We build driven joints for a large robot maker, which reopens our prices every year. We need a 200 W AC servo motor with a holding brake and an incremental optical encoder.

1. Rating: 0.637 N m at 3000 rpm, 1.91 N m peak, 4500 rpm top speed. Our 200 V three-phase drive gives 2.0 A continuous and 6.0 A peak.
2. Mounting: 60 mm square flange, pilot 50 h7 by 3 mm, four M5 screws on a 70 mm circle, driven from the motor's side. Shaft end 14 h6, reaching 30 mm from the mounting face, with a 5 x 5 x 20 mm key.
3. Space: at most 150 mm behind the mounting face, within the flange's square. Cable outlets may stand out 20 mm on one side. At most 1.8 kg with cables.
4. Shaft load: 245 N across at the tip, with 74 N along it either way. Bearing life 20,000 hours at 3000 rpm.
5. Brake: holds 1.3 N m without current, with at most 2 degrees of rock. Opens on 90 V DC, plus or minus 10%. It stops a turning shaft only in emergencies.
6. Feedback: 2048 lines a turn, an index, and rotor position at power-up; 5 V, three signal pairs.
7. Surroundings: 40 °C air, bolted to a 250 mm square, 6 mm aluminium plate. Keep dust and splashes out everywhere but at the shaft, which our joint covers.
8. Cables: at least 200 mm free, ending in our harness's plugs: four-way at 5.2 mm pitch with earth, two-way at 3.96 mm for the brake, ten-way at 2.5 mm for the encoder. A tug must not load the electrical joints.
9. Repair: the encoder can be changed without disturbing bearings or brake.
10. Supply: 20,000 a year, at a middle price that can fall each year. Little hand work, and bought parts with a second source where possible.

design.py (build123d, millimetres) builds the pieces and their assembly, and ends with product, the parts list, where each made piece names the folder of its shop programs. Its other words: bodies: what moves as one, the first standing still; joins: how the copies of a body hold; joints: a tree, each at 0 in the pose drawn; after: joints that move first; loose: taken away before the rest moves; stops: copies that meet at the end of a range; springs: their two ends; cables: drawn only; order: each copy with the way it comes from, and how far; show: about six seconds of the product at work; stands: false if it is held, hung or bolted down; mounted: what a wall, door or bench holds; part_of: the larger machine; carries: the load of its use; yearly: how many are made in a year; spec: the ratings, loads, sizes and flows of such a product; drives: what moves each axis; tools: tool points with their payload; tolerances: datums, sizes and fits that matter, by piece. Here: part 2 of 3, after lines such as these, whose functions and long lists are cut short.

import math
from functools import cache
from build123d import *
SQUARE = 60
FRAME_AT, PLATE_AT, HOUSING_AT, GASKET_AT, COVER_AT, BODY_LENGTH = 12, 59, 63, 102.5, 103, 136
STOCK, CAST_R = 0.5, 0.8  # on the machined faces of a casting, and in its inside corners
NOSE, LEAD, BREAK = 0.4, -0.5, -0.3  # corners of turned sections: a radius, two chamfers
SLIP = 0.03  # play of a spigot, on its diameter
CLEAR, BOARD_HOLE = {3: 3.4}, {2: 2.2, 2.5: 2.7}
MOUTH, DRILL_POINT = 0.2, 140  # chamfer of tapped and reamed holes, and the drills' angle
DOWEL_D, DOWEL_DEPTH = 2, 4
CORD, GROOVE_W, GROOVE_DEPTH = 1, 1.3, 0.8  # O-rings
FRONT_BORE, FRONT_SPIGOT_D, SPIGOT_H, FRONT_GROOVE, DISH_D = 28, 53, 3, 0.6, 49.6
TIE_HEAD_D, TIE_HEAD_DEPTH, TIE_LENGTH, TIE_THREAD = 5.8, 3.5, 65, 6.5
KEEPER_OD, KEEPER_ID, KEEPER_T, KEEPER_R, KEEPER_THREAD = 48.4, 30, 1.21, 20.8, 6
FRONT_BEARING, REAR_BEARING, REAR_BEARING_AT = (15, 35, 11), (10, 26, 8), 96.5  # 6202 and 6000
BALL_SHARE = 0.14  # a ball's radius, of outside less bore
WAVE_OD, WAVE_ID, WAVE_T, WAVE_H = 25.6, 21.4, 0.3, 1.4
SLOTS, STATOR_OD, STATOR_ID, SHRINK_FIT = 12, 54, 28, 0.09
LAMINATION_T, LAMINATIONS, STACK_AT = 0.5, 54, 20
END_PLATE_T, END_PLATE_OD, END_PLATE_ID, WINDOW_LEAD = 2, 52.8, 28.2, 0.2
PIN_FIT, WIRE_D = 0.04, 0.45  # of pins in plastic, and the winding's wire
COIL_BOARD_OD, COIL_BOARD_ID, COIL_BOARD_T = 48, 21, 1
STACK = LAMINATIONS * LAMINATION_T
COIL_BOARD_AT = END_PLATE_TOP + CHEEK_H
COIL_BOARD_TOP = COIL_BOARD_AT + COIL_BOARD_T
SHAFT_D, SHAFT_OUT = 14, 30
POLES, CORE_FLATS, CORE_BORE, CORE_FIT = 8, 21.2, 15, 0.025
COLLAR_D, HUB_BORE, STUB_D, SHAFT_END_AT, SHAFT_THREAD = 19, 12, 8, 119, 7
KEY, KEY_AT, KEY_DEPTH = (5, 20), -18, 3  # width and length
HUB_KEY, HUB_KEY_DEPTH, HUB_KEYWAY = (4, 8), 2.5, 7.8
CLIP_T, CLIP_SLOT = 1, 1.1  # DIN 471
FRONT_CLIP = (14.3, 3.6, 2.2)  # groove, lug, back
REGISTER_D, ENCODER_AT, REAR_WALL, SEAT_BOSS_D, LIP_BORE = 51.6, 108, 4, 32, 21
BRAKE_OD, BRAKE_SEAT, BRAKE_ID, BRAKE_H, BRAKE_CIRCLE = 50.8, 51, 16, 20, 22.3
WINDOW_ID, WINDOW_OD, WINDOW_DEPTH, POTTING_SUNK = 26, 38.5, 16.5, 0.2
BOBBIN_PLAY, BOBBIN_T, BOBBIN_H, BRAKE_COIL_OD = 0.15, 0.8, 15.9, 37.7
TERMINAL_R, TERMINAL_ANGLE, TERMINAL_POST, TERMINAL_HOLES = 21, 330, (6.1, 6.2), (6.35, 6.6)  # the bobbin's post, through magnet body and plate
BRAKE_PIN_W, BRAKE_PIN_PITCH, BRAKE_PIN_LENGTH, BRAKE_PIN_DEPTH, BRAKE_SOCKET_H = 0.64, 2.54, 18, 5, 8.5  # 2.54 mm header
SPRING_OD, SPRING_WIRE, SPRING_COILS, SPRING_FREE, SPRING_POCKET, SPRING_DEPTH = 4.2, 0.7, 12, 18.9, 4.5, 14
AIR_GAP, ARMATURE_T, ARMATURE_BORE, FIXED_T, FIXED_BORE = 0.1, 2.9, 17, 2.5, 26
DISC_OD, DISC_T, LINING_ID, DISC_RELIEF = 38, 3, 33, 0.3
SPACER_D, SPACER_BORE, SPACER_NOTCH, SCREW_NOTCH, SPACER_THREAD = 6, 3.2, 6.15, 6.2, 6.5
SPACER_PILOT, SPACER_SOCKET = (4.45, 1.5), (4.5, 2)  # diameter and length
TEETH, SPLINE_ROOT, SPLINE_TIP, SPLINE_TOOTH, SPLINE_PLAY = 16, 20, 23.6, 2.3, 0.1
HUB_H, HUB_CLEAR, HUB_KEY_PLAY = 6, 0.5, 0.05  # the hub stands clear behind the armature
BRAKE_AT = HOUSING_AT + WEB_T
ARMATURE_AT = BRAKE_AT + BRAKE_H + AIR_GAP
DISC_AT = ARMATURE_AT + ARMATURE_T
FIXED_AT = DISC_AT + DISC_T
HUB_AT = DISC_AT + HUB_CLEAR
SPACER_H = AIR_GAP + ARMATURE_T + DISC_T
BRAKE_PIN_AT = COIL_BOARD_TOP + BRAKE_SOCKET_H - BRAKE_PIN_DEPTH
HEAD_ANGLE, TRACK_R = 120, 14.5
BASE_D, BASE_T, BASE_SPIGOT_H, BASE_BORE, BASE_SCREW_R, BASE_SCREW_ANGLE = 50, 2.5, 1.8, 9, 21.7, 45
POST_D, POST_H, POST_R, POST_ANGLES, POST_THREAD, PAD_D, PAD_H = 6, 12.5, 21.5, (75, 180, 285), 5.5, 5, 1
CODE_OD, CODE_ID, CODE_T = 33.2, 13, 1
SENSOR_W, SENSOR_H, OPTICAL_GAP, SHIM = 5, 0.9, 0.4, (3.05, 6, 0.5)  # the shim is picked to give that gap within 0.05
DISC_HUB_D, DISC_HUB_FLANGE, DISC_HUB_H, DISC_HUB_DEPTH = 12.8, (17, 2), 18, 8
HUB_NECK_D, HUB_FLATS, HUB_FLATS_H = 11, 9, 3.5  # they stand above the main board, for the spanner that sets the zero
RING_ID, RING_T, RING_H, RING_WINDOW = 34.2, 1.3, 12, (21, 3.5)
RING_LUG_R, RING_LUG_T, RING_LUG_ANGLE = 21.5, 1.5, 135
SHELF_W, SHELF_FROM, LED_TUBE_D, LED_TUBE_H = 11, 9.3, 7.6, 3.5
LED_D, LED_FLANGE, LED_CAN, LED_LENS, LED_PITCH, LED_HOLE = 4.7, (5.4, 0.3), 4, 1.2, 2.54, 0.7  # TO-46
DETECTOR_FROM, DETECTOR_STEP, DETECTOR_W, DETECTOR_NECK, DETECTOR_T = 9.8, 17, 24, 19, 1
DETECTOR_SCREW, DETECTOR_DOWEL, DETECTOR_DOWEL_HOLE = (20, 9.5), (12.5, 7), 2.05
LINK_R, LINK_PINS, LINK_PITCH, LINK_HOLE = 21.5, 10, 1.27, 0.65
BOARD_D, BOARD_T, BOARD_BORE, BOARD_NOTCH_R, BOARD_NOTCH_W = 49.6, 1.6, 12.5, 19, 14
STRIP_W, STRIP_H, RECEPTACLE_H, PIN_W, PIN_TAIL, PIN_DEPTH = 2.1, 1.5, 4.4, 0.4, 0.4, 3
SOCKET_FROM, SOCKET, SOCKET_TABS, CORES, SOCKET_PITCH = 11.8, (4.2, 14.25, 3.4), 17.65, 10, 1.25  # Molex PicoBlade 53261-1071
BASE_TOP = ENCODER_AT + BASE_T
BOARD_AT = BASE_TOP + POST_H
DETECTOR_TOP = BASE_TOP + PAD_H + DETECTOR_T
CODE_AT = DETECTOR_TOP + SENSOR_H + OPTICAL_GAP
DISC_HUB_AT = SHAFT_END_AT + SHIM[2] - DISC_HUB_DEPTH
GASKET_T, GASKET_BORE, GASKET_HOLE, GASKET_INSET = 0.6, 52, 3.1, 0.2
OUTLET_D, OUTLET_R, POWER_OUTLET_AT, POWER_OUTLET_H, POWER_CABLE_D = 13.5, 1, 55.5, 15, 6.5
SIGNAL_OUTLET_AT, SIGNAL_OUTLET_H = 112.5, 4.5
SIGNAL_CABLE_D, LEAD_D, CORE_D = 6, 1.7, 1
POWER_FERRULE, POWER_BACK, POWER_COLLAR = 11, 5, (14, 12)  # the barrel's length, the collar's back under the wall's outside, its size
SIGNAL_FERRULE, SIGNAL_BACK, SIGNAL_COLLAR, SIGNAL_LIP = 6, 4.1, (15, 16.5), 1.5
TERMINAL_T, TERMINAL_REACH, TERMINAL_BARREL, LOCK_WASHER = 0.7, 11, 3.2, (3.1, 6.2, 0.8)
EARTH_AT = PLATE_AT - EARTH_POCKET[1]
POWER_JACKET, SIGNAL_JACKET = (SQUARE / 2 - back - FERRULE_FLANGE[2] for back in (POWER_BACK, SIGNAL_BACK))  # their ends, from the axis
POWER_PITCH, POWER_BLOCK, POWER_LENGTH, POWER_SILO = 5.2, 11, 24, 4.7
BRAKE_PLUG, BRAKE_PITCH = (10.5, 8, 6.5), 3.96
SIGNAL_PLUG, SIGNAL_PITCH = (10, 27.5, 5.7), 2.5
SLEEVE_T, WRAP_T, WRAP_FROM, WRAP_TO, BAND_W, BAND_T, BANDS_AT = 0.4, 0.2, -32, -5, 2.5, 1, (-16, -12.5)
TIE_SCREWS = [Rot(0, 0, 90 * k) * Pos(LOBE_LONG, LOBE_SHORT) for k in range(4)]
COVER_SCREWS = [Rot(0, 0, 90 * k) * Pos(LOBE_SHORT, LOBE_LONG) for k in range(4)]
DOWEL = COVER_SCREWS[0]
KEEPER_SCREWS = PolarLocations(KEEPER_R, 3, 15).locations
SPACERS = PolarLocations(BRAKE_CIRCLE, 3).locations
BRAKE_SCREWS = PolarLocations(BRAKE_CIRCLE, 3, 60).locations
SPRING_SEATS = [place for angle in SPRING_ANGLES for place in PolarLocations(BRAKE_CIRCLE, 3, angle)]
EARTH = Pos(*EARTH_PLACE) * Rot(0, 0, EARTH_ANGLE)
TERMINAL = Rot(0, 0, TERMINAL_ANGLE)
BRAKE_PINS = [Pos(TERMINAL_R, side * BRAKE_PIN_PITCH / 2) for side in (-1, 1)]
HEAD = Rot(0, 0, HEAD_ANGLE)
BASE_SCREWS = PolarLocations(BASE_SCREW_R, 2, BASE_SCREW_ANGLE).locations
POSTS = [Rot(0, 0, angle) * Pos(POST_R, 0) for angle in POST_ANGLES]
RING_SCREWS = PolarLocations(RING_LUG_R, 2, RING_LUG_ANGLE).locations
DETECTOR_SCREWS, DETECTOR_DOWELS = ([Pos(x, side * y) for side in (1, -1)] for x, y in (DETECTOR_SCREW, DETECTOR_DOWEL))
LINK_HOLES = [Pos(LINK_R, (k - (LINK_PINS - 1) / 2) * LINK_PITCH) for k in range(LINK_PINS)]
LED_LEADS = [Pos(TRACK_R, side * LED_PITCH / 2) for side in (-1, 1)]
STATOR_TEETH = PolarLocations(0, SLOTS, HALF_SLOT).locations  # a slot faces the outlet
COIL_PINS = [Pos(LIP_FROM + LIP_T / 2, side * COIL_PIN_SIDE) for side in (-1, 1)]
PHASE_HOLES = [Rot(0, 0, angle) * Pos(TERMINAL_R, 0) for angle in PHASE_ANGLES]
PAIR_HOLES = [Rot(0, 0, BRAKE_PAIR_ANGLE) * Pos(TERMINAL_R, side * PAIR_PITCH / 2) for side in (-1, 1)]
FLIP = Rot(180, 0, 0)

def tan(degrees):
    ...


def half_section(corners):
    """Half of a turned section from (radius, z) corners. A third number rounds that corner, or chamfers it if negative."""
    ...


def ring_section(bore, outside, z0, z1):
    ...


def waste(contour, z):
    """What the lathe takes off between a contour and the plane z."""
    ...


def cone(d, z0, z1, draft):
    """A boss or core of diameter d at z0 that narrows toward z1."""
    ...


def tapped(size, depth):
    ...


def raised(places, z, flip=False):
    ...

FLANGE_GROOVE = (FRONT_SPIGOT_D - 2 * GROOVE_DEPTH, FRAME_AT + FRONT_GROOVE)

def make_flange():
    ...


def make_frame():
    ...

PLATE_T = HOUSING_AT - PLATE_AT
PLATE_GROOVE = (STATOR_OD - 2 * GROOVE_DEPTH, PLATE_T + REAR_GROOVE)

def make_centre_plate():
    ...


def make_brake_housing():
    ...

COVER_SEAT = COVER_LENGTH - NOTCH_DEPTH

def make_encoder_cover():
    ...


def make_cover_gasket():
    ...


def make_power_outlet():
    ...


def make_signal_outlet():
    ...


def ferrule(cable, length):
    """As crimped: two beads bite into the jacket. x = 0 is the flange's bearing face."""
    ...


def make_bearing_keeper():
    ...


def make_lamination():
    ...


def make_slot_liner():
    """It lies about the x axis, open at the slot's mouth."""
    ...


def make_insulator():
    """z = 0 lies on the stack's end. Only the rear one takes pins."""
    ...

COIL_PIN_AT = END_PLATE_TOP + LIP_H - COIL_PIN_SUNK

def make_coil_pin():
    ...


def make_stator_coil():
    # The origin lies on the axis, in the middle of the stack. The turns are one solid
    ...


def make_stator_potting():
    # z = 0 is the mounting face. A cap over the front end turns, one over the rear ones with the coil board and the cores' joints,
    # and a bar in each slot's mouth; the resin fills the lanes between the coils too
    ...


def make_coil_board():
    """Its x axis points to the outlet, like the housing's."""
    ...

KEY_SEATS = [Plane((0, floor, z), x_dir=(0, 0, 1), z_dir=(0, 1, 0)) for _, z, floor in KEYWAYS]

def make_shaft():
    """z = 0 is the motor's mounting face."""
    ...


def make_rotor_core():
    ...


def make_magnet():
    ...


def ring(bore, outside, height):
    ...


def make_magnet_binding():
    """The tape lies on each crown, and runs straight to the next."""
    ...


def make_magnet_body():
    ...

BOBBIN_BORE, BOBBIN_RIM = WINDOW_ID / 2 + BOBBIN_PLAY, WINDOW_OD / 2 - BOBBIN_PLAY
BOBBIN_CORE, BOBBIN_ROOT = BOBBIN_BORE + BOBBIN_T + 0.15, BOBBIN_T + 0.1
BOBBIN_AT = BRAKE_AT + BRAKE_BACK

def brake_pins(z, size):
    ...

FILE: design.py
def make_bobbin():
    """The post for its two pins stands on the x axis."""
    post_d, post_h = TERMINAL_POST
    with BuildPart() as bobbin:
        revolve(half_section([(BOBBIN_BORE, 0), (BOBBIN_RIM, 0), (BOBBIN_RIM, BOBBIN_T), (BOBBIN_CORE, BOBBIN_ROOT), (BOBBIN_CORE, BOBBIN_H - BOBBIN_ROOT),
                              (BOBBIN_RIM, BOBBIN_H - BOBBIN_T), (BOBBIN_RIM, BOBBIN_H), (BOBBIN_BORE + BOBBIN_H * tan(0.55), BOBBIN_H)]), Axis.Z)
        with Locations((TERMINAL_R, 0)):
            add(cone(post_d, BOBBIN_T, -post_h, 1))
        extrude(brake_pins(BOBBIN_T, BRAKE_PIN_W - PIN_FIT), amount=-BOBBIN_T - post_h, mode=Mode.SUBTRACT)
    return bobbin.part


def make_brake_coil():
    # In the bobbin's coordinates. Each end is skeined, wrapped round its pin and soldered; the turns are one solid
    with BuildPart() as coil:
        revolve(ring_section(2 * BOBBIN_CORE, BRAKE_COIL_OD, BOBBIN_ROOT, BOBBIN_H - BOBBIN_ROOT), Axis.Z)
        with BuildSketch(Plane.XY.offset(2 * BOBBIN_ROOT)):
            with Locations(*BRAKE_PINS):
                Circle(BRAKE_PIN_W)
                Rectangle(TERMINAL_R - BRAKE_COIL_OD / 2 + 0.5, BRAKE_PIN_W / 2, align=(Align.MAX, Align.CENTER))
                Rectangle(BRAKE_PIN_W, BRAKE_PIN_W, mode=Mode.SUBTRACT)
        extrude(amount=2 * BOBBIN_ROOT)
    return coil.part


def make_brake_pin():
    with BuildPart() as pin:
        Box(BRAKE_PIN_W, BRAKE_PIN_W, BRAKE_PIN_LENGTH, align=(Align.CENTER, Align.CENTER, Align.MIN))
        chamfer(pin.edges().filter_by(Plane.XY), MOUTH)
    return pin.part


def brake_socket_body():
    with BuildPart() as body:
        with Locations((TERMINAL_R, 0)):
            Box(BRAKE_PIN_PITCH, 2 * BRAKE_PIN_PITCH, BRAKE_SOCKET_H, align=(Align.CENTER, Align.CENTER, Align.MIN))
        extrude(brake_pins(0, BRAKE_PIN_W), amount=-COIL_BOARD_T - PIN_TAIL)
    return body.part


def make_brake_socket():
    # z = 0 lies on the coil board. Its spring contacts are tight holes behind two funnels
    with BuildPart() as socket:
        add(brake_socket_body())
        extrude(brake_pins(BRAKE_SOCKET_H, BRAKE_PIN_W - 0.03), amount=-BRAKE_PIN_DEPTH - 1, mode=Mode.SUBTRACT)
        extrude(brake_pins(BRAKE_SOCKET_H, 3 * BRAKE_PIN_W), amount=-1, taper=35, mode=Mode.SUBTRACT)
    return socket.part


def make_brake_potting():
    # Its top layer; the resin runs down round the coil and its pins too
    with BuildPart() as potting:
        with BuildSketch():
            Circle(WINDOW_OD / 2)
            Circle(WINDOW_ID / 2, mode=Mode.SUBTRACT)
            with Locations((TERMINAL_R, 0)):
                Circle(TERMINAL_HOLES[0] / 2)
        extrude(amount=WINDOW_DEPTH - BOBBIN_H - POTTING_SUNK)
    return potting.part


def make_brake_spring():
    return ring(SPRING_OD - 2 * SPRING_WIRE, SPRING_OD, SPRING_DEPTH + AIR_GAP)


def notched_ring(bore, notches):
    """A brake plate's outline, with round-ended notches of (places, width) in its rim."""
    with BuildSketch() as section:
        Circle(BRAKE_OD / 2)
        for places, width in notches:
            with Locations(*[place * Pos(width / 2, 0) for place in places]):
                SlotOverall(2 * width, width, mode=Mode.SUBTRACT)
        fillet(section.vertices().filter_by(lambda v: math.hypot(v.X, v.Y) > BRAKE_OD / 2 - 0.01 and v.Y != 0), 1.5)
        Circle(bore / 2, mode=Mode.SUBTRACT)
    return section.sketch


def armature_section():
    return notched_ring(ARMATURE_BORE, [(SPACERS, SPACER_NOTCH), (BRAKE_SCREWS, SCREW_NOTCH)])


def fixed_plate_section():
    return notched_ring(FIXED_BORE, [(BRAKE_SCREWS, SCREW_NOTCH)])


def make_armature():
    with BuildPart() as armature:
        extrude(armature_section(), amount=ARMATURE_T)
    return armature.part


def make_fixed_plate():
    with BuildPart() as plate:
        extrude(fixed_plate_section(), amount=FIXED_T)
        with Locations(*SPACERS):
            Hole(CLEAR[3] / 2, FIXED_T)
    return plate.part


SPACER_OUTSIDE = [(SPACER_PILOT[0] / 2 - MOUTH, -SPACER_PILOT[1]), (SPACER_PILOT[0] / 2, MOUTH - SPACER_PILOT[1]), (SPACER_PILOT[0] / 2, 0), (SPACER_D / 2, 0), (SPACER_D / 2, SPACER_H)]


def make_spacer():
    """z = 0 is the shoulder, which stands on the poles' face."""
    with BuildPart() as spacer:
        revolve(half_section([(SPACER_BORE / 2, -SPACER_PILOT[1]), *SPACER_OUTSIDE, (SPACER_BORE / 2, SPACER_H)]), Axis.Z)
    return spacer.part


def spline_section(play=0):
    with BuildSketch() as section:
        Circle(SPLINE_ROOT / 2 + play)
        with PolarLocations(SPLINE_ROOT / 2 - 0.5, TEETH):
            Trapezoid(SPLINE_TOOTH + 0.2 + 2 * play, (SPLINE_TIP - SPLINE_ROOT) / 2 + 0.5 + play, 80, rotation=-90, align=(Align.CENTER, Align.MIN))
        fillet(section.vertices(), 0.3)
    return section.sketch


def make_friction_disc(stock=0):
    """Only its outer ring bears. Its teeth have a lead-in on both sides."""
    face = [(0, DISC_RELIEF - LEAD), (SPLINE_ROOT / 2, DISC_RELIEF - LEAD), (SPLINE_ROOT / 2 - LEAD, DISC_RELIEF), (LINING_ID / 2 - DISC_RELIEF, DISC_RELIEF), (LINING_ID / 2 + stock, -stock), (DISC_OD / 2, -stock)]
    with BuildPart() as disc:
        revolve(half_section([*face, *[(r, DISC_T - z) for r, z in face[::-1]]]), Axis.Z)
        extrude(spline_section(SPLINE_PLAY), amount=DISC_T, mode=Mode.SUBTRACT)
    return disc.part


def keyed_bore(d):
    with BuildSketch() as section:
        Circle(d / 2)
        Rectangle(HUB_KEY[0] + HUB_KEY_PLAY, HUB_KEYWAY, align=(Align.CENTER, Align.MIN))
    return section.sketch


HUB_LEAD_IN = [(SPLINE_ROOT / 2 - LEAD, HUB_H), (SPLINE_TIP / 2 - LEAD, HUB_H - (SPLINE_TIP - SPLINE_ROOT) / 2)]


def make_brake_hub():
    with BuildPart() as hub:
        extrude(spline_section(), amount=HUB_H)
        extrude(keyed_bore(HUB_BORE), amount=HUB_H, mode=Mode.SUBTRACT)
        with Locations(FLIP):
            CounterSinkHole(HUB_BORE / 2, HUB_BORE / 2 - BREAK, HUB_H, 90)
        revolve(waste(HUB_LEAD_IN, HUB_H + 1), Axis.Z, mode=Mode.SUBTRACT)
    return hub.part


# ---------------------------------------------------------------- encoder
BASE_UNDER = [(BASE_BORE / 2 - 1, -BASE_SPIGOT_H), ((LIP_BORE - SLIP) / 2, -BASE_SPIGOT_H, BREAK), ((LIP_BORE - SLIP) / 2, 0), (BASE_D / 2 + 1, 0)]


@cache
def encoder_base_casting():
    with BuildPart() as casting:
        add(cone(BASE_D, -STOCK, BASE_T, 3))
        add(cone(LIP_BORE + 2.5 * STOCK, -STOCK, -BASE_SPIGOT_H - STOCK, 4))
        with Locations(*POSTS):
            add(cone(POST_D, BASE_T, BASE_T + POST_H + STOCK, 2.7))
        with Locations(*RING_SCREWS):
            add(cone(PAD_D, BASE_T, BASE_T + PAD_H, 10))
        with Locations(*DETECTOR_SCREWS, *DETECTOR_DOWELS):
            add(cone(PAD_D, BASE_T, BASE_T + PAD_H + STOCK, 10))
        add(cone(BASE_BORE - STOCK, BASE_T, -BASE_SPIGOT_H - STOCK, 4.5), mode=Mode.SUBTRACT)
    return casting.part


def make_encoder_base():
    with BuildPart() as base:
        add(encoder_base_casting())
        revolve(waste(BASE_UNDER, -2 * BASE_SPIGOT_H), Axis.Z, mode=Mode.SUBTRACT)
        split(bisect_by=Plane.XY.offset(BASE_T + POST_H), keep=Keep.BOTTOM)
        with Locations(*raised([*DETECTOR_SCREWS, *DETECTOR_DOWELS], BASE_T + PAD_H)):  # the detector's pads are faced
            Cylinder(PAD_D / 2, PAD_H, align=(Align.CENTER, Align.CENTER, Align.MIN), mode=Mode.SUBTRACT)
        Hole(BASE_BORE / 2, BASE_T)
        with Locations(*DETECTOR_DOWELS):
            Hole(DOWEL_D / 2, BASE_T + PAD_H)
        with Locations(*raised(POSTS, BASE_T + POST_H)):
            add(tapped(2.5, POST_THREAD), mode=Mode.SUBTRACT)
        with Locations(*RING_SCREWS, *DETECTOR_SCREWS):
            Hole(2 / 2, BASE_T + PAD_H)
        with Locations(*BASE_SCREWS):
            Hole(CLEAR[3] / 2, BASE_T)
    return base.part


DISC_SEAT = CODE_AT + CODE_T - DISC_HUB_AT
DISC_HUB_FRONT = [(DISC_HUB_D / 2 + BREAK, 0), (DISC_HUB_D / 2, -BREAK), (DISC_HUB_D / 2, DISC_SEAT), (DISC_HUB_FLANGE[0] / 2, DISC_SEAT)]
DISC_HUB_REAR = [(HUB_NECK_D / 2 + BREAK, DISC_HUB_H), (HUB_NECK_D / 2, DISC_HUB_H + BREAK), (HUB_NECK_D / 2, DISC_SEAT + DISC_HUB_FLANGE[1], NOSE),
                 (DISC_HUB_FLANGE[0] / 2, DISC_SEAT + DISC_HUB_FLANGE[1])]
DISC_HUB_INSIDE = [(STUB_D / 2 - BREAK, 0), (STUB_D / 2, -BREAK), (STUB_D / 2, DISC_HUB_DEPTH), (CLEAR[3] / 2, DISC_HUB_DEPTH)]


def make_disc_hub():
    with BuildPart() as hub:
        revolve(half_section([*DISC_HUB_FRONT, *DISC_HUB_REAR[::-1], (CLEAR[3] / 2, DISC_HUB_H), *DISC_HUB_INSIDE[::-1]]), Axis.Z)
        with BuildSketch(Plane.XY.offset(DISC_HUB_H)):
            Circle(HUB_NECK_D)
            Rectangle(2 * HUB_NECK_D, HUB_FLATS, mode=Mode.SUBTRACT)
        extrude(amount=-HUB_FLATS_H, mode=Mode.SUBTRACT)
    return hub.part


def make_code_disc():
    return ring(CODE_ID, CODE_OD, CODE_T)


SHELF_UNDER = RING_H - RING_T
LED_SEAT = RING_H - 1


def make_dust_ring():
    lean = RING_H * tan(0.6)
    with BuildPart() as holder:
        revolve(half_section([(RING_ID / 2, 0), (RING_ID / 2 + RING_T, 0), (RING_ID / 2 + RING_T - lean, RING_H), (RING_ID / 2 - lean, RING_H)]), Axis.Z)
        with BuildSketch(Plane.XY.offset(SHELF_UNDER)):  # the shelf reaches over the disc
            with Locations((SHELF_FROM, 0)):
                RectangleRounded(RING_ID / 2, SHELF_W, 2, align=(Align.MIN, Align.CENTER))
            Circle(RING_ID / 2 + RING_T / 2, mode=Mode.INTERSECT)
        extrude(amount=RING_T)
        with Locations((TRACK_R, 0)):
            add(cone(LED_TUBE_D, SHELF_UNDER, SHELF_UNDER - LED_TUBE_H, 1))
            add(cone(LED_D + 0.15, LED_SEAT, SHELF_UNDER - LED_TUBE_H, 0.6), mode=Mode.SUBTRACT)
            add(cone(LED_FLANGE[0] + 0.2, RING_H, LED_SEAT, 1), mode=Mode.SUBTRACT)
        with BuildSketch(Plane.XY.offset(PAD_H)):  # two lugs, on the base's pads
            SlotCenterToCenter(2 * RING_LUG_R, PAD_D + 1, rotation=RING_LUG_ANGLE)
            Circle(RING_ID / 2 + RING_T / 2, mode=Mode.SUBTRACT)
            with Locations(*RING_SCREWS):
                Circle(BOARD_HOLE[2] / 2, mode=Mode.SUBTRACT)
        extrude(amount=RING_LUG_T)
        extrude(ring_window(), amount=RING_ID, dir=(1, 0, 0), mode=Mode.SUBTRACT)
    return holder.part


def ring_window():
    """The detector board passes under the ring."""
    with BuildSketch(Plane.YZ) as window:
        Trapezoid(*RING_WINDOW, 86, align=(Align.CENTER, Align.MIN))
    return window.sketch


def make_detector_board():
    with BuildPart() as board:
        with BuildSketch() as section:
            for start, width in ((DETECTOR_FROM, DETECTOR_NECK), (DETECTOR_STEP, DETECTOR_W)):
                with Locations((start, 0)):
                    Rectangle(BOARD_D, width, align=(Align.MIN, Align.CENTER))
            Circle(BOARD_D / 2, mode=Mode.INTERSECT)
            fillet(section.vertices().filter_by(lambda v: abs(v.Y) > 1), 1)
            with Locations(*DETECTOR_DOWELS):
                Circle(DETECTOR_DOWEL_HOLE / 2, mode=Mode.SUBTRACT)
            with Locations(*DETECTOR_SCREWS):
                Circle(BOARD_HOLE[2] / 2, mode=Mode.SUBTRACT)
            with Locations(*LINK_HOLES):
                Circle(LINK_HOLE / 2, mode=Mode.SUBTRACT)
        extrude(amount=DETECTOR_T)
    return board.part


def make_encoder_board():
    """Its x axis points to the outlet, like the housing's."""
    with BuildPart() as board:
        with BuildSketch() as section:
            Circle(BOARD_D / 2)
            with Locations((BOARD_NOTCH_R, 0)):  # the cores come up through this notch
                Rectangle(BOARD_D, BOARD_NOTCH_W, align=(Align.MIN, Align.CENTER), mode=Mode.SUBTRACT)
            fillet(section.vertices(), 1)
            Circle(BOARD_BORE / 2, mode=Mode.SUBTRACT)
            with Locations(*[HEAD * place for place in POSTS]):
                Circle(BOARD_HOLE[2.5] / 2, mode=Mode.SUBTRACT)
            with Locations(*[HEAD * place for place in LINK_HOLES]):
                Circle(LINK_HOLE / 2, mode=Mode.SUBTRACT)
            with Locations(*[HEAD * place for place in LED_LEADS]):
                Circle(LED_HOLE / 2, mode=Mode.SUBTRACT)
        extrude(amount=BOARD_T)
    return board.part


# ---------------------------------------------------------------- standard parts
def screw(size, length, head_d, head_h, kind):
    """z = 0 is the face under the head; kind is cap, button or pan."""
    tip = 0.12 * size
    crown = {"cap": BREAK, "button": 0.8 * head_h, "pan": 0.55 * head_h}[kind]
    with BuildPart() as part:
        revolve(half_section([(0, -length), (size / 2, -length, -tip), (size / 2, 0), (head_d / 2, 0), (head_d / 2, head_h, crown), (0, head_h)]), Axis.Z)
        with BuildSketch(Plane.XY.offset(head_h)):
            if kind == "pan":
                with PolarLocations(0, 2, 0, 180):
                    Rectangle(size, size / 4)
            else:
                RegularPolygon(1.25 if kind == "cap" else 1, 6, major_radius=False)
        extrude(amount=-0.55 * head_h, mode=Mode.SUBTRACT)
    return part.part


def cap_screw(length):
    return screw(3, length, 5.5, 3, "cap")


def pan_screw(size, length):
    return screw(size, length, {2: 4, 2.5: 5, 3: 5.6}[size], {2: 1.6, 2.5: 2.1, 3: 2.4}[size], "pan")


def dowel(length):
    with BuildPart() as pin:
        revolve(half_section([(0, 0), (DOWEL_D / 2, 0, -MOUTH), (DOWEL_D / 2, length, -MOUTH), (0, length)]), Axis.Z)
    return pin.part


def inner_ring(bore, outside, width):
    land = (bore + 0.32 * (outside - bore)) / 2
    with BuildPart() as part:
        revolve(half_section([(bore / 2, 0, BREAK), (land, 0), (land, width), (bore / 2, width, BREAK)]), Axis.Z)
        with Locations((0, 0, width / 2)):
            Torus((bore + outside) / 4, BALL_SHARE * (outside - bore) + 0.01, mode=Mode.SUBTRACT)
    return part.part


def outer_ring(bore, outside, width):
    # With its two shields, and its balls as one ring
    shield, land = (bore + 0.35 * (outside - bore)) / 2, (outside - 0.3 * (outside - bore)) / 2
    with BuildPart() as part:
        revolve(half_section([(shield, 0.3), (land, 0.3), (land, 0), (outside / 2, 0, BREAK), (outside / 2, width, BREAK), (land, width),
                              (land, width - 0.3), (shield, width - 0.3)]), Axis.Z)
        with Locations((0, 0, width / 2)):
            Torus((bore + outside) / 4, BALL_SHARE * (outside - bore))
    return part.part


def o_ring(bore):
    with BuildPart() as part:
        Torus((bore + CORD) / 2, CORD / 2)
    return part.part


def circlip(groove, lug, back):
    inner, gap, wide, hole = groove / 2, 3.3, 3.4, 1.7
    across = (gap + wide) / 2
    with BuildPart() as part:
        with BuildSketch() as flat:
            with Locations((0, 0.2 * back)):
                Circle(inner + 0.8 * back)
            with Locations((-across, -0.6 * inner), (across, -0.6 * inner)):
                Rectangle(wide, inner + lug, align=(Align.CENTER, Align.MAX))
            Circle(inner + lug, mode=Mode.INTERSECT)
            Circle(inner, mode=Mode.SUBTRACT)
            Rectangle(gap, inner + 2 * lug, align=(Align.CENTER, Align.MAX), mode=Mode.SUBTRACT)
            fillet(flat.vertices(), 0.15 * back)
            down = math.sqrt((inner + lug - hole) ** 2 - across**2)
            with Locations((-across, -down), (across, -down)):
                Circle(hole / 2, mode=Mode.SUBTRACT)
        extrude(amount=CLIP_T)
    return part.part


def parallel_key(width, length):
    with BuildPart() as part:
        with BuildSketch():
            SlotOverall(length, width)
        extrude(amount=width)
        chamfer(part.edges().filter_by(Plane.XY), -BREAK)
    return part.part


def make_wave_washer():
    wave, turns = (WAVE_H - WAVE_T) / 2, [math.radians(10 * k) for k in range(36)]
    rims = [Edge.make_spline([(d / 2 * math.cos(a), d / 2 * math.sin(a), wave + wave * math.cos(3 * a)) for a in turns], periodic=True) for d in (WAVE_ID, WAVE_OD - 0.2)]
    with BuildPart() as washer:
        extrude(Face.make_surface_from_curves(*rims), amount=WAVE_T, dir=(0, 0, 1))
    return washer.part


def make_lock_washer():
    with BuildPart() as washer:
        revolve(ring_section(*LOCK_WASHER[:2], 0, LOCK_WASHER[2]), Axis.Z, revolution_arc=350)
    return washer.part


def make_earth_terminal():
    with BuildPart() as terminal:
        with BuildSketch():
            Circle(5.5 / 2)
            Rectangle(TERMINAL_REACH - 4, TERMINAL_BARREL - 0.8, align=(Align.MIN, Align.CENTER))
            Circle(3.2 / 2, mode=Mode.SUBTRACT)
        extrude(amount=TERMINAL_T)
        with BuildSketch(Plane.YZ.offset(TERMINAL_REACH)):
            with Locations((0, TERMINAL_BARREL / 2 - 0.1)):
                Circle(TERMINAL_BARREL / 2)
                Circle(LEAD_D / 2 + 0.05, mode=Mode.SUBTRACT)
        extrude(amount=-5)
    return terminal.part


def make_led():
    """z = 0 is the back of its flange, and its lens looks along z."""
    rim, thick = LED_FLANGE
    with BuildPart() as led:
        with BuildSketch(Plane.XZ):
            with BuildLine():
                Polyline((0, LED_CAN + LED_LENS), (0, 0), (rim / 2, 0), (rim / 2, thick), (LED_D / 2, thick), (LED_D / 2, LED_CAN), (LED_D / 2 - 0.4, LED_CAN))
                TangentArc((0, LED_CAN + LED_LENS), (LED_D / 2 - 0.4, LED_CAN), tangent=(1, 0))
            make_face()
        revolve(axis=Axis.Z)
        with BuildSketch():
            with GridLocations(LED_PITCH, 1, 2, 1):
                Circle(0.45 / 2)
        extrude(amount=-4)
    return led.part


def make_sensor():
    # A glass lid over the chip and its reticle; its 32 lands lie under it
    with BuildPart() as sensor:
        Box(SENSOR_W, SENSOR_W, SENSOR_H, align=(Align.CENTER, Align.CENTER, Align.MIN))
    return sensor.part


LINK_H = POST_H - PAD_H - DETECTOR_T


def link_pins(z, size=PIN_W):
    with BuildSketch(Plane.XY.offset(z)) as pins:
        with Locations(*LINK_HOLES):
            Rectangle(size, size)
    return pins.sketch


def make_pin_header():
    """A stacking header: z = 0 lies on the detector board."""
    with BuildPart() as link:
        for z in (0, LINK_H - RECEPTACLE_H - STRIP_H - 0.5):
            with Locations((LINK_R, 0, z)):
                Box(STRIP_W, LINK_PINS * LINK_PITCH, STRIP_H, align=(Align.CENTER, Align.CENTER, Align.MIN))
        extrude(link_pins(-DETECTOR_T - PIN_TAIL), amount=PIN_TAIL + DETECTOR_T + LINK_H - RECEPTACLE_H + PIN_DEPTH)
    return link.part


def make_pin_socket():
    # z = 0 lies under the encoder board. Its spring contacts are tight holes
    with BuildPart() as socket:
        with Locations((LINK_R, 0)):
            Box(STRIP_W, LINK_PINS * LINK_PITCH + PIN_W, RECEPTACLE_H, align=(Align.CENTER, Align.CENTER, Align.MAX))
        extrude(link_pins(-RECEPTACLE_H, PIN_W - 0.03), amount=PIN_DEPTH + 0.6, mode=Mode.SUBTRACT)
        extrude(link_pins(0), amount=BOARD_T + PIN_TAIL)
    return socket.part


def make_encoder_socket():
    """It opens toward +x; z = 0 lies on the board."""
    with BuildPart() as socket:
        Box(*SOCKET, align=(Align.MIN, Align.CENTER, Align.MIN))
        with Locations((SOCKET[0] / 2, 0)):  # solder tabs
            Box(2.6, SOCKET_TABS, 0.3, align=(Align.CENTER, Align.CENTER, Align.MIN))
        with Locations((1, 0, SOCKET[2] / 2)):
            Box(SOCKET[0], SOCKET[1] - 1, SOCKET[2] - 1, align=(Align.MIN, Align.CENTER, Align.CENTER), mode=Mode.SUBTRACT)
        with Locations((1, 0, SOCKET[2])):  # keyway
            Box(SOCKET[0], 2, 1.2, align=(Align.MIN, Align.CENTER, Align.CENTER), mode=Mode.SUBTRACT)
    return socket.part


def cavities(part_height, places, size, depth):
    """Square ways for wires or pins, along x."""
    with BuildSketch(Plane.YZ.offset(depth)) as ways:
        with Locations(*[(y, z + part_height) for y, z in places]):
            Rectangle(size, size)
    return ways.sketch


BOARD_WAYS = [((k - (CORES - 1) / 2) * SOCKET_PITCH, 0) for k in range(CORES)]
SIGNAL_WAYS = [(((CORES - 1) / 2 - k) * SIGNAL_PITCH, 0) for k in range(CORES)]
POWER_WAYS = [(y * POWER_PITCH / 2, z * POWER_PITCH / 2) for y, z in ((-1, -1), (-1, 1), (1, -1), (1, 1))]  # U, V, W, earth
BRAKE_WAYS = [(side * BRAKE_PITCH / 2, 0) for side in (1, -1)]


def make_board_plug():
    """The encoder cable's inner plug, with the socket's origin."""
    with BuildPart() as plug:
        with Locations((1, 0, SOCKET[2] / 2)):
            Box(SOCKET[0], SOCKET[1] - 0.94, SOCKET[2] - 1, align=(Align.MIN, Align.CENTER, Align.CENTER))
        with Locations((1.5, 0, SOCKET[2] - 0.5)):  # key
            Box(SOCKET[0] - 0.5, 1.8, 0.5, align=(Align.MIN, Align.CENTER, Align.MIN))
        extrude(cavities(SOCKET[2] / 2, BOARD_WAYS, CORE_D, SOCKET[0]), amount=2, mode=Mode.SUBTRACT)
    return plug.part


def make_power_plug():
    # The wires come in at x = 0, and the latch lies on the -y side. Without its crimp contacts
    with BuildPart() as plug:
        with BuildSketch(Plane.YZ):
            RectangleRounded(POWER_BLOCK, POWER_BLOCK, 0.6)
        extrude(amount=POWER_BLOCK - 1)
        with BuildSketch(Plane.YZ.offset(POWER_BLOCK - 1)):
            with Locations(*POWER_WAYS):
                RectangleRounded(POWER_SILO, POWER_SILO, 0.7)
        extrude(amount=POWER_LENGTH - POWER_BLOCK + 1)
        side = -POWER_BLOCK / 2
        with BuildSketch():  # latch: thumb piece, root and hook
            Polygon((1, side - 2.5), (1.5, side - 4.8), (4, side - 4.8), (5, side - 5.4), (17, side - 5.4), (17, side - 1), (15, side - 1), (14, side - 2.5),
                    (9, side - 2.5), (9, side), (6.5, side), (6.5, side - 2.5), align=None)
        extrude(amount=3, both=True)
        with Locations((POWER_LENGTH - 4.5, side + 0.6)):  # polarising rib
            Box(4.6, 3.4, 3, align=(Align.CENTER, Align.MAX, Align.CENTER))
        extrude(cavities(0, POWER_WAYS, 3.4, 0), amount=4, mode=Mode.SUBTRACT)
        extrude(cavities(0, POWER_WAYS, 2.8, POWER_LENGTH), amount=-10, mode=Mode.SUBTRACT)
    return plug.part


def flat_plug(size, ways, way):
    """One row of crimp contacts. The wires come in at x = 0; a rim is for the fingers, and two ribs key it."""
    length, width, height = size
    with BuildPart() as plug:
        Box(*size, align=(Align.MIN, Align.CENTER, Align.CENTER))
        chamfer(plug.faces().sort_by(Axis.X)[-1].edges(), 0.5)
        Box(1.2, width + 1, height + 0.6, align=(Align.MIN, Align.CENTER, Align.CENTER))
        with Locations((0.45 * length, 0, height / 2)):
            Box(0.4 * length, width - 2.4, 0.8, mode=Mode.SUBTRACT)
        with Locations(*[(0.75 * length, y, -height / 2) for y, _ in (ways[0], ways[-1])]):
            Box(0.35 * length, 1, 1.2)
        extrude(cavities(0, ways, way, 0), amount=4, mode=Mode.SUBTRACT)
        extrude(cavities(0, ways, way / 2, length), amount=-4, mode=Mode.SUBTRACT)
    return plug.part


def make_brake_plug():
    return flat_plug(BRAKE_PLUG, BRAKE_WAYS, 3)


def make_signal_plug():
    return flat_plug(SIGNAL_PLUG, SIGNAL_WAYS, 1.9)


def wrap_outline(z, grow):
    """A film's way round the shaft end and over its key."""
    r, half, top = SHAFT_D / 2 + grow, KEY[0] / 2 + grow / 2, SHAFT_D / 2 - KEY_DEPTH + KEY[0] + grow
    touch = math.atan2(top, half) - math.acos(r / math.hypot(half, top))
    x, y = r * math.cos(touch), r * math.sin(touch)
    with BuildSketch(Plane.XY.offset(z)) as section:
        with BuildLine():
            Polyline((x, y), (half, top), (-half, top), (-x, y))
            ThreePointArc((-x, y), (0, -r), (x, y))
        make_face()
    return section.sketch


def make_shaft_wrap():
    with BuildPart() as wrap:
        extrude(wrap_outline(WRAP_FROM, WRAP_T), amount=WRAP_TO - WRAP_FROM)
        extrude(wrap_outline(WRAP_FROM + WRAP_T, 0), amount=WRAP_TO - WRAP_FROM, mode=Mode.SUBTRACT)
    return wrap.part


def make_rubber_band():
    with BuildPart() as band:
        extrude(wrap_outline(0, WRAP_T + BAND_T), amount=BAND_W)
        extrude(wrap_outline(0, WRAP_T), amount=BAND_W, mode=Mode.SUBTRACT)
    return band.part


# ---------------------------------------------------------------- places and cable ways
MOTOR = Location(Plane((0, 0, SQUARE / 2), x_dir=(0, 1, 0), z_dir=(1, 0, 0)))


def at(station, place=Pos()):
    return MOTOR * Pos(0, 0, station) * place


def spot(place, x=0, y=0, z=0):
    return (place * Pos(x, y, z)).position


def heading(place):
    return spot(place, 1) - spot(place)


POWER_PLUG_PLACE = Pos(2.7, -23, 76) * Rot(0, 0, 18) * Rot(0, 9, 0) * Rot(-6, 0, 0)
BRAKE_PLUG_PLACE = Pos(-1.8, -34.3, 68) * Rot(0, 0, -18) * Rot(0, 8, 0) * Rot(-10, 0, 0)
SIGNAL_PLUG_PLACE = Pos(-3, -54.5, 14.6) * Rot(0, -6, 0) * Rot(69, 0, 0)
POWER_WAY_OUT = [(POWER_OUTLET_AT, POWER_JACKET, SQUARE / 2), (POWER_OUTLET_AT, SQUARE / 2 + POWER_OUTLET_H, SQUARE / 2), (53.5, 60, 28), (41.5, 72.5, 23),
                 (25, 69, 19), (9, 54, 18), (-9, 37, 19), (-22, 30.5, 22), (-36, 23.5, 26), (-46, 14.5, 32), (-52, 4, 41), (-52.5, -7, 54), (-47, -14, 66), (-42, -17, 73)]
POWER_SLEEVE = [(-33, -22.5, 81), (-24, -28.5, 85)]
SIGNAL_WAY_OUT = [(SIGNAL_OUTLET_AT, SIGNAL_JACKET, SQUARE / 2), (SIGNAL_OUTLET_AT, SQUARE / 2 + SIGNAL_OUTLET_H, SQUARE / 2), (111.5, 40.5, 28.5), (109, 46, 24), (106, 55, 15.5),
                  (101, 67.5, 9), (89.5, 81.5, 5.5), (75.5, 88, 4), (63, 86, 3), (50, 76, 3), (34, 62, 3), (6, 39.5, 3), (-15, 18.5, 3), (-25, 1.5, 3), (-32.5, -8.5, 4.5), (-36, -17, 6.5)]
SIGNAL_SLEEVE = [(-37, -32, 11.5), (-33.5, -41.5, 16), (-29, -48, 20), (-24.5, -54, 22)]
POWER_SLEEVE_D, SIGNAL_SLEEVE_D = (7.5, 7.5, 7.5, 6.4), (7, 7, 7, 8, 8, 5.6)


def flowing(points, start=None, end=None):
    """Points with the direction of a smooth curve through them."""
    points = [Vector(point) for point in points]
    legs = [(b - a).normalized() for a, b in zip(points, points[1:])]
    ways = [start or legs[0], *[a + b for a, b in zip(legs, legs[1:])], end or legs[-1]]
    return [(point, Vector(way).normalized()) for point, way in zip(points, ways)]


def bent(corners, radius, place=MOTOR):
    """Points and directions of straight runs between corners in the motor, joined by bends of that radius."""
    points = [spot(place, *corner) for corner in corners]
    legs = [(b - a).normalized() for a, b in zip(points, points[1:])]
    way = [(points[0], legs[0])]
    for corner, before, after in zip(points[1:], legs, legs[1:]):
        cut = radius * tan(before.get_angle(after) / 2)
        way += [(corner - before * cut, before), (corner + after * cut, after)]
    return [*way, (points[-1], legs[-1])]


def cable(d, finish, way):
    return {"d": d, "finish": finish, "through": [["stator", [round(v, 2) for v in point], [round(v, 3) for v in direction]] for point, direction in way]}


POWER_RUN = flowing(POWER_WAY_OUT + POWER_SLEEVE, (0, 1, 0), (0.88, -0.42, 0.05))
SIGNAL_RUN = flowing(SIGNAL_WAY_OUT + SIGNAL_SLEEVE, (0, 1, 0), (0.8, -0.6, 0))
POWER_RUN[1], SIGNAL_RUN[1] = (POWER_RUN[1][0], Vector(0, 1, 0)), (SIGNAL_RUN[1][0], Vector(0, 1, 0))


def square_to(point, way):
    return Plane(point, x_dir=way.cross(Vector(0, 0, 1)), z_dir=way)


def sleeve(run, diameters):
    """Heat-shrink tube over the end of a jacket."""
    planes = [square_to(point, way) for point, way in run[-len(diameters):]]
    with BuildPart() as tube:
        for wall, mode in ((0, Mode.ADD), (SLEEVE_T, Mode.SUBTRACT)):
            for plane, d in zip(planes, diameters):
                with BuildSketch(plane):
                    Circle(d / 2 - wall)
            loft(mode=mode)
    return tube.part


def make_power_sleeve():
    return sleeve(POWER_RUN, POWER_SLEEVE_D)


def make_signal_sleeve():
    return sleeve(SIGNAL_RUN, SIGNAL_SLEEVE_D)


def fan(run, across, up, plug, way):
    """A wire from its place in the jacket's end, through the sleeve, to its way in a plug."""
    sleeved = [(spot(square_to(point, direction).location, across, -up), direction) for point, direction in run]
    return [*sleeved, *[(spot(plug, x, *way), heading(plug)) for x in (0, 4)]]


LEAD_BEND = 3.1 * LEAD_D

def power_cores():
    """The corners of U, V, W, earth and the brake's pair, from the outlet's mouth inward. All end in the frame, so none needs slack."""
    pitch, start = LEAD_D + 0.2, SQUARE / 2 + POWER_OUTLET_H
    low, high, above = POWER_OUTLET_AT - pitch / 2, POWER_OUTLET_AT + pitch / 2, COIL_BOARD_TOP + LEAD_BEND + 2.3
    u, v, w, *pair = [[tuple(spot(hole, z=z)) for z in (above, COIL_BOARD_TOP)] for hole in (*PHASE_HOLES, *PAIR_HOLES)]
    barrel = [tuple(spot(EARTH, x, 0, EARTH_AT + TERMINAL_BARREL / 2 - 0.1)) for x in (2.2 * TERMINAL_REACH, TERMINAL_REACH - 3)]
    return [[(start, pitch, low), (20.5, pitch, low), *u],
            [(start, 0, low), (18, 0, low), (11.5, 12, low + 0.7), *v],
            [(start, -pitch, low), (15.5, -pitch, low), (11, 8.5, low + 0.3), (2, 15, high + 1), *w],
            [(start, pitch, high), (15, pitch, high), *barrel],
            [(start, 0, high), (17, 0, high), *pair[0]],
            [(start, -pitch, high), (18.5, -pitch, high), *pair[1]]]


def core_room(corners):
    """The room that a core takes in the potting."""
    way = bent(corners, LEAD_BEND, Pos())
    with BuildPart() as room:
        with BuildLine():
            for k, ((start, direction), (end, _)) in enumerate(zip(way, way[1:])):
                TangentArc(start, end, tangent=direction) if k % 2 else Line(start, end)
        with BuildSketch(Plane(way[0][0], z_dir=way[0][1])):
            Circle(LEAD_D / 2 + 0.05)
        sweep()
    return room.part


def power_leads():
    """The six cores, inside the motor and at the plugs."""
    round_core = [(1.8 * math.cos(math.radians(a)), 1.8 * math.sin(math.radians(a))) for a in (180, 240, 60, 120, 300, 0)]
    outside = [*[fan(POWER_RUN[-2:], *seat, POWER_PLUG_PLACE, way) for seat, way in zip(round_core, POWER_WAYS)],
               *[fan(POWER_RUN[-2:], *seat, BRAKE_PLUG_PLACE, way) for seat, way in zip(round_core[4:], BRAKE_WAYS)]]
    colours = ["red plastic", "white plastic", "blue plastic", "#2a9478 plastic", "black plastic", "black plastic"]
    return [cable(LEAD_D, colour, way) for colour, corners, out in zip(colours, power_cores(), outside) for way in (bent(corners, LEAD_BEND), out)]


def signal_cores():
    """5 V twice, 0 V, screen, and the pairs C, B and A, inside the cover and at the plug."""
    pitch, level = 1.05, BOARD_AT + BOARD_T + SOCKET[2] / 2
    packed = [(-1.5, 0), (-1, 1), (-1, -1), (-0.5, 0), (0, 1), (0, -1), (0.5, 0), (1, 1), (1, -1), (1.5, 0)]
    colours = ["#d8503a", "grey", "red", "white", "#2aa878", "#2aa878", "#c8b432", "#c8b432", "#3c78b4", "#3c78b4"]
    cores = []
    for (across, row), colour, (side, _), way in zip(packed, colours, BOARD_WAYS, SIGNAL_WAYS):
        y, z, rise = across * pitch, SIGNAL_OUTLET_AT + 0.87 * row * pitch, 21.1 + 1.1 * row
        inside = bent([(SIGNAL_JACKET, y, z), (rise, y, z), (rise, side, level), (SOCKET_FROM + SOCKET[0], side, level)], 3.1 * CORE_D)
        cores += [cable(CORE_D, f"{colour} plastic", run) for run in (inside, fan(SIGNAL_RUN[-2:], y, row * pitch, SIGNAL_PLUG_PLACE, way))]
    return cores


if __name__ == "__main__":
    lamination, insulator, coil, magnet = make_lamination(), make_insulator(), make_stator_coil(), make_magnet()
    liner, coil_pin, brake_pin = make_slot_liner(), make_coil_pin(), make_brake_pin()
    spring, spacer, band = make_brake_spring(), make_spacer(), make_rubber_band()
    tie_screw, brake_screw, keeper_screw = cap_screw(TIE_LENGTH), cap_screw(25), screw(3, 6, 5.7, 1.65, "button")
    cover_screw, plate_screw, base_screw = pan_screw(3, 35), pan_screw(3, 16), pan_screw(3, 8)
    board_screw, optics_screw = pan_screw(2.5, 6), pan_screw(2, 4)
    assembly = Compound(children=[
        at(0) * make_flange(),  # Flange-1
        at(FRAME_AT) * make_frame(),  # Frame-1
        at(PLATE_AT) * make_centre_plate(),  # Centre plate-1
        at(HOUSING_AT) * make_brake_housing(),  # Brake housing-1
        at(COVER_AT - GASKET_T + 0.05) * make_cover_gasket(),  # Cover gasket-1
        at(COVER_AT) * make_encoder_cover(),  # Encoder cover-1
        *[at(COVER_AT + COVER_SEAT, place) * cover_screw for place in COVER_SCREWS],  # Cover screw
        *[at(TIE_HEAD_DEPTH, place * FLIP) * tie_screw for place in TIE_SCREWS],  # Tie screw
        at(FRAME_AT - DOWEL_DEPTH, DOWEL) * dowel(2 * DOWEL_DEPTH),  # Flange dowel-1
        at(PLATE_AT - DOWEL_DEPTH, DOWEL) * dowel(2 * DOWEL_DEPTH + PLATE_T),  # Plate dowel-1
        at(FLANGE_GROOVE[1] + GROOVE_W / 2) * o_ring(FRONT_SPIGOT_D - 2 * CORD),  # Flange O-ring-1
        at(PLATE_AT + PLATE_GROOVE[1] + GROOVE_W / 2) * o_ring(STATOR_OD - 2 * CORD),  # Housing O-ring-1
        at(0) * outer_ring(*FRONT_BEARING),  # Front bearing outer ring-1
        at(0) * inner_ring(*FRONT_BEARING),  # Front bearing inner ring-1
        at(FRONT_BEARING[2]) * make_bearing_keeper(),  # Bearing keeper-1
        *[at(FRONT_BEARING[2] + KEEPER_T, place) * keeper_screw for place in KEEPER_SCREWS],  # Keeper screw
        at(REAR_BEARING_AT) * outer_ring(*REAR_BEARING),  # Rear bearing outer ring-1
        at(REAR_BEARING_AT) * inner_ring(*REAR_BEARING),  # Rear bearing inner ring-1
        at(REAR_BEARING_AT + REAR_BEARING[2]) * make_wave_washer(),  # Wave washer-1
        *[at(STACK_AT + k * LAMINATION_T, STATOR_TEETH[0]) * lamination for k in range(LAMINATIONS)],  # Stator lamination
        *[at(STACK_AT - END_PLATE_T, slot) * liner for slot in PolarLocations(0, SLOTS)],  # Slot liner
        at(STACK_AT, STATOR_TEETH[0] * FLIP) * insulator,  # Slot insulator-1
        at(STACK_AT + STACK, STATOR_TEETH[0]) * insulator,  # Slot insulator-2
        *[at(COIL_PIN_AT, tooth * pin) * coil_pin for tooth in STATOR_TEETH for pin in COIL_PINS],  # Coil pin
        *[at(STACK_AT + STACK / 2, tooth) * coil for tooth in STATOR_TEETH],  # Stator coil
        at(0) * make_stator_potting(),  # Stator potting-1
        at(COIL_BOARD_AT) * make_coil_board(),  # Coil board-1
        at(COIL_BOARD_TOP, TERMINAL) * make_brake_socket(),  # Brake socket-1
        at(0) * make_shaft(),  # Shaft-1
        at(STACK_AT) * make_rotor_core(),  # Rotor core-1
        *[at(STACK_AT, pole) * magnet for pole in PolarLocations(0, POLES)],  # Rotor magnet
        at(STACK_AT) * make_magnet_binding(),  # Magnet binding-1
        at(-CLIP_T) * circlip(*FRONT_CLIP),  # Bearing circlip-1
        at(0, KEY_SEATS[0].location) * parallel_key(*KEY),  # Output key-1
        at(0, KEY_SEATS[1].location) * parallel_key(*HUB_KEY),  # Hub key-1
        at(BRAKE_AT) * make_magnet_body(),  # Brake magnet body-1
        at(BOBBIN_AT, TERMINAL) * make_bobbin(),  # Brake bobbin-1
        at(BOBBIN_AT, TERMINAL) * make_brake_coil(),  # Brake coil-1
        *[at(BRAKE_PIN_AT, TERMINAL * pin) * brake_pin for pin in BRAKE_PINS],  # Brake pin
        at(BOBBIN_AT + BOBBIN_H, TERMINAL) * make_brake_potting(),  # Brake potting-1
        *[at(BRAKE_AT + BRAKE_H - SPRING_DEPTH, place) * spring for place in SPRING_SEATS],  # Brake spring
        *[at(BRAKE_AT + BRAKE_H, place) * spacer for place in SPACERS],  # Brake spacer
        at(ARMATURE_AT) * make_armature(),  # Brake armature-1
        at(DISC_AT) * make_friction_disc(),  # Friction disc-1
        at(FIXED_AT) * make_fixed_plate(),  # Brake fixed plate-1
        *[at(FIXED_AT + FIXED_T, place) * plate_screw for place in SPACERS],  # Spacer screw
        *[at(BRAKE_AT + BRAKE_H, place) * brake_screw for place in BRAKE_SCREWS],  # Brake screw
        at(HUB_AT) * make_brake_hub(),  # Brake hub-1
        at(EARTH_AT, EARTH) * make_earth_terminal(),  # Earth terminal-1
        at(EARTH_AT + TERMINAL_T, EARTH) * make_lock_washer(),  # Earth lock washer-1
        at(EARTH_AT + TERMINAL_T + LOCK_WASHER[2], EARTH) * pan_screw(3, 6),  # Earth screw-1
        at(ENCODER_AT, HEAD) * make_encoder_base(),  # Encoder base-1
        *[at(BASE_TOP, HEAD * place) * base_screw for place in BASE_SCREWS],  # Base screw
        *[at(ENCODER_AT, HEAD * place) * dowel(5) for place in DETECTOR_DOWELS],  # Detector dowel
        at(BASE_TOP + PAD_H, HEAD) * make_detector_board(),  # Detector board-1
        at(DETECTOR_TOP, HEAD * Pos(TRACK_R, 0)) * make_sensor(),  # Opto sensor-1
        *[at(DETECTOR_TOP, HEAD * place) * optics_screw for place in DETECTOR_SCREWS],  # Detector screw
        at(DETECTOR_TOP, HEAD) * make_pin_header(),  # Pin header-1
        at(SHAFT_END_AT) * ring(*SHIM),  # Disc shim-1
        at(DISC_HUB_AT) * make_disc_hub(),  # Disc hub-1
        at(CODE_AT) * make_code_disc(),  # Code disc-1
        at(DISC_HUB_AT + DISC_HUB_H) * cap_screw(16),  # Disc screw-1
        at(BASE_TOP, HEAD) * make_dust_ring(),  # Dust ring-1
        *[at(BASE_TOP + PAD_H + RING_LUG_T, HEAD * place) * optics_screw for place in RING_SCREWS],  # Ring screw
        at(BASE_TOP + LED_SEAT + LED_FLANGE[1], HEAD * Pos(TRACK_R, 0) * Rot(0, 0, 90) * FLIP) * make_led(),  # Encoder LED-1
        at(BOARD_AT) * make_encoder_board(),  # Encoder board-1
        at(BOARD_AT, HEAD) * make_pin_socket(),  # Pin socket-1
        *[at(BOARD_AT + BOARD_T, HEAD * place) * board_screw for place in POSTS],  # Board screw
        at(BOARD_AT + BOARD_T, Pos(SOCKET_FROM, 0)) * make_encoder_socket(),  # Encoder socket-1
        at(BOARD_AT + BOARD_T, Pos(SOCKET_FROM, 0)) * make_board_plug(),  # Board plug-1
        at(POWER_OUTLET_AT, Pos(SQUARE / 2, 0) * FLIP) * make_power_outlet(),  # Power grommet-1
        at(SIGNAL_OUTLET_AT, Pos(SQUARE / 2, 0)) * make_signal_outlet(),  # Encoder grommet-1
        at(POWER_OUTLET_AT, Pos(SQUARE / 2 - POWER_BACK, 0)) * ferrule(POWER_CABLE_D, POWER_FERRULE),  # Power ferrule-1
        at(SIGNAL_OUTLET_AT, Pos(SQUARE / 2 - SIGNAL_BACK, 0)) * ferrule(SIGNAL_CABLE_D, SIGNAL_FERRULE),  # Encoder ferrule-1
        Pos() * make_power_sleeve(),  # Power sleeve-1
        Pos() * make_signal_sleeve(),  # Encoder sleeve-1
        POWER_PLUG_PLACE * make_power_plug(),  # Power plug-1
        BRAKE_PLUG_PLACE * make_brake_plug(),  # Brake plug-1
        SIGNAL_PLUG_PLACE * make_signal_plug(),  # Encoder plug-1
        at(0) * make_shaft_wrap(),  # Shaft wrap-1
        *[at(station) * band for station in BANDS_AT],  # Rubber band
    ])


def copies(name, count):
    return [f"{name}-{k + 1}" for k in range(count)]


def made(folder, material, finish):
    return {"folder": folder, "material": material, "finish": finish}


def bought(name, material, finish, grams, **more):
    return {"bought": name, "material": material, "finish": finish, "grams": grams, **more}


def from_rear(names, travel):
    return {"put": [names] if isinstance(names, str) else names, "from": [1, 0, 0], "travel": travel}


def from_front(names, travel):
    return {**from_rear(names, travel), "from": [-1, 0, 0]}


def in_place(names, how):
    return {"put": [names] if isinstance(names, str) else names, "in_place": how}


def band_on(radius, z, size):
    return {"at": [radius, 0, z], "size": size}


def thickness_within(radius, thickness, place):
    return {"datums": [[0, radius, 0]], "features": [{"at": [0, radius, thickness], "place": place}]}


BLACK = "#1c1c1e paint"
STACK_COPIES, COIL_COPIES, MAGNET_COPIES = copies("Stator lamination", LAMINATIONS), copies("Stator coil", SLOTS), copies("Rotor magnet", POLES)
SPRING_COPIES, BAND_COPIES = copies("Brake spring", len(SPRING_SEATS)), copies("Rubber band", len(BANDS_AT))
LINER_COPIES, COIL_PIN_COPIES, BRAKE_PIN_COPIES = copies("Slot liner", SLOTS), copies("Coil pin", 2 * SLOTS), copies("Brake pin", 2)

product = {
    "name": "200 W AC servo motor with holding brake",
    "yearly": 20000,
    "pieces": {
        "Flange": made("flange", "aluminium A380", BLACK),
        "Frame": made("frame", "aluminium 6063-T6", BLACK),
        "Centre plate": made("centre_plate", "aluminium A380", BLACK),
        "Brake housing": made("brake_housing", "aluminium A380", BLACK),
        "Encoder cover": made("encoder_cover", "aluminium A380", BLACK),
        "Cover gasket": made("cover_gasket", "rubber NBR", "black rubber"),
        "Power grommet": made("power_grommet", "rubber NBR", "black rubber"),
        "Encoder grommet": made("encoder_grommet", "rubber NBR", "black rubber"),
        "Bearing keeper": made("bearing_keeper", "steel DC01", "zinc steel"),
        "Stator lamination": made("stator_lamination", "electrical steel M400-50A", "steel"),
        "Slot insulator": made("slot_insulator", "PA6 V0", "#e8e2cc plastic"),  # a heat-stabilised grade for class B
        "Coil board": made("coil_board", "FR4", "green plastic"),
        "Shaft": made("shaft", "steel C45", "bright steel"),
        "Rotor core": made("rotor_core", "sintered steel", "steel"),
        "Brake magnet body": made("brake_magnet_body", "sintered steel", "blackened steel"),  # of pure iron powder, like the rotor core
        "Brake bobbin": made("brake_bobbin", "PBT-GF30 V0", "#2c5c8c plastic"),
        "Brake spring": made("brake_spring", "spring steel", "steel"),
        "Brake spacer": made("brake_spacer", "free-cutting steel 11SMnPb30", "zinc steel"),
        "Brake armature": made("brake_armature", "mild steel S235", "zinc steel"),
        "Brake fixed plate": made("brake_fixed_plate", "mild steel S235", "zinc steel"),
        "Friction disc": made("friction_disc", "bakelite", "#5a3c2a plastic"),  # a fibre-filled phenolic lining
        "Brake hub": made("brake_hub", "sintered steel", "steel"),
        "Encoder base": made("encoder_base", "aluminium A380", "aluminium"),
        "Disc hub": made("disc_hub", "aluminium 6061-T6", "aluminium"),
        "Dust ring": made("dust_ring", "PBT-GF30", "black plastic"),
        "Detector board": made("detector_board", "FR4", "green plastic"),
        "Encoder board": made("encoder_board", "FR4", "green plastic"),
        "Stator coil": bought("enamelled copper wire 0.425 mm class F, 68 turns, 0.65 ohm", "copper", "copper", 6.6),
        "Slot liner": bought("polyester slot insulation film 0.2, class B, 27 x 31, creased", "PET", "#e8e8e0 plastic", 0.23),
        "Brake coil": bought("enamelled copper wire 0.1 mm, 5000 turns, 1140 ohm, 90 V DC 7.1 W", "copper", "copper", 36),
        "Coil pin": bought("tinned terminal pin 0.7 x 5.5", "phosphor bronze", "tin", 0.02),
        "Brake pin": bought("header pin 0.64 square x 18, gold plated", "phosphor bronze", "gold", 0.06),
        "Stator potting": bought("epoxy potting resin, class B", "resin", "clear", 20),
        "Brake potting": bought("epoxy potting resin, class B, red", "resin", "#a03030 plastic", 0.7),
        "Rotor magnet": bought("NdFeB loaf magnet N42SH, 27 x 7.8 x 2.8, crown R7, nickel plated", "steel", "nickel", 3.8),
        "Magnet binding": bought("resin-bonded glass-fibre banding tape 0.2 mm", "fabric", "#c8c090 plastic", 0.8),
        "Code disc": bought("chrome-on-glass code disc 33.2 x 13 x 1 for iC-PT 3348: 2048 lines, index and 8-pole tracks", "glass", "clear", 1.8),
        "Opto sensor": bought("phased-array optical encoder chip iC-PT 3348 with reticle, differential amplifiers, comparators with hysteresis and LED control, 5 V, 110 C",
                              "glass", "#28283c plastic", 0.06),
        "Front bearing outer ring": {"bought": "BEARING 6202"},
        "Front bearing inner ring": {"bought": "BEARING 6202"},
        "Rear bearing outer ring": {"bought": "BEARING 6000"},
        "Rear bearing inner ring": {"bought": "BEARING 6000"},
        "Wave washer": bought("wave spring washer for bearing 6000, 25.6 x 21.4 x 0.3, 2.6 free, 40 N at 1.4", "spring steel", "bright steel", 0.365, flexible=True),
        "Bearing circlip": bought("shaft circlip DIN 471 15 x 1, groove 14.3 x 1.1", "spring steel", "blackened spring steel", 0.7),
        "Output key": bought("parallel key DIN6885 A 5 x 5 x 20, steel C45", "steel C45", "bright steel", 3.7),
        "Hub key": bought("parallel key DIN6885 A 4 x 4 x 8, steel C45", "steel C45", "bright steel", 0.9),
        "Flange O-ring": {"bought": "ORING 51x1"},
        "Housing O-ring": {"bought": "ORING 52x1"},
        "Flange dowel": {"bought": "ISO2338 2x8"},
        "Plate dowel": {"bought": "ISO2338 2x12"},
        "Detector dowel": {"bought": "ISO2338 2x5"},
        "Disc shim": bought("shim ring 3 x 6 x 0.5, steel, DIN 988", "steel DC01", "bright steel", 0.08),
        "Tie screw": {"bought": "ISO4762 M3x65", "finish": "blackened steel"},
        "Cover screw": {"bought": "ISO7045 M3x35", "finish": "blackened steel"},
        "Keeper screw": {"bought": "ISO7380 M3x6"},
        "Brake screw": {"bought": "ISO4762 M3x25"},
        "Spacer screw": {"bought": "ISO7045 M3x16"},
        "Earth screw": {"bought": "ISO7045 M3x6"},
        "Base screw": {"bought": "ISO7045 M3x8"},
        "Disc screw": {"bought": "ISO4762 M3x16"},
        "Board screw": {"bought": "ISO7045 M2.5x6"},
        "Ring screw": {"bought": "ISO7045 M2x4"},
        "Detector screw": {"bought": "ISO7045 M2x4"},
        "Encoder LED": bought("infrared point-source LED iC-TL85, 850 nm, TO-46 with collimating lens, 50 mA, 125 C", "steel", "nickel", 0.3),
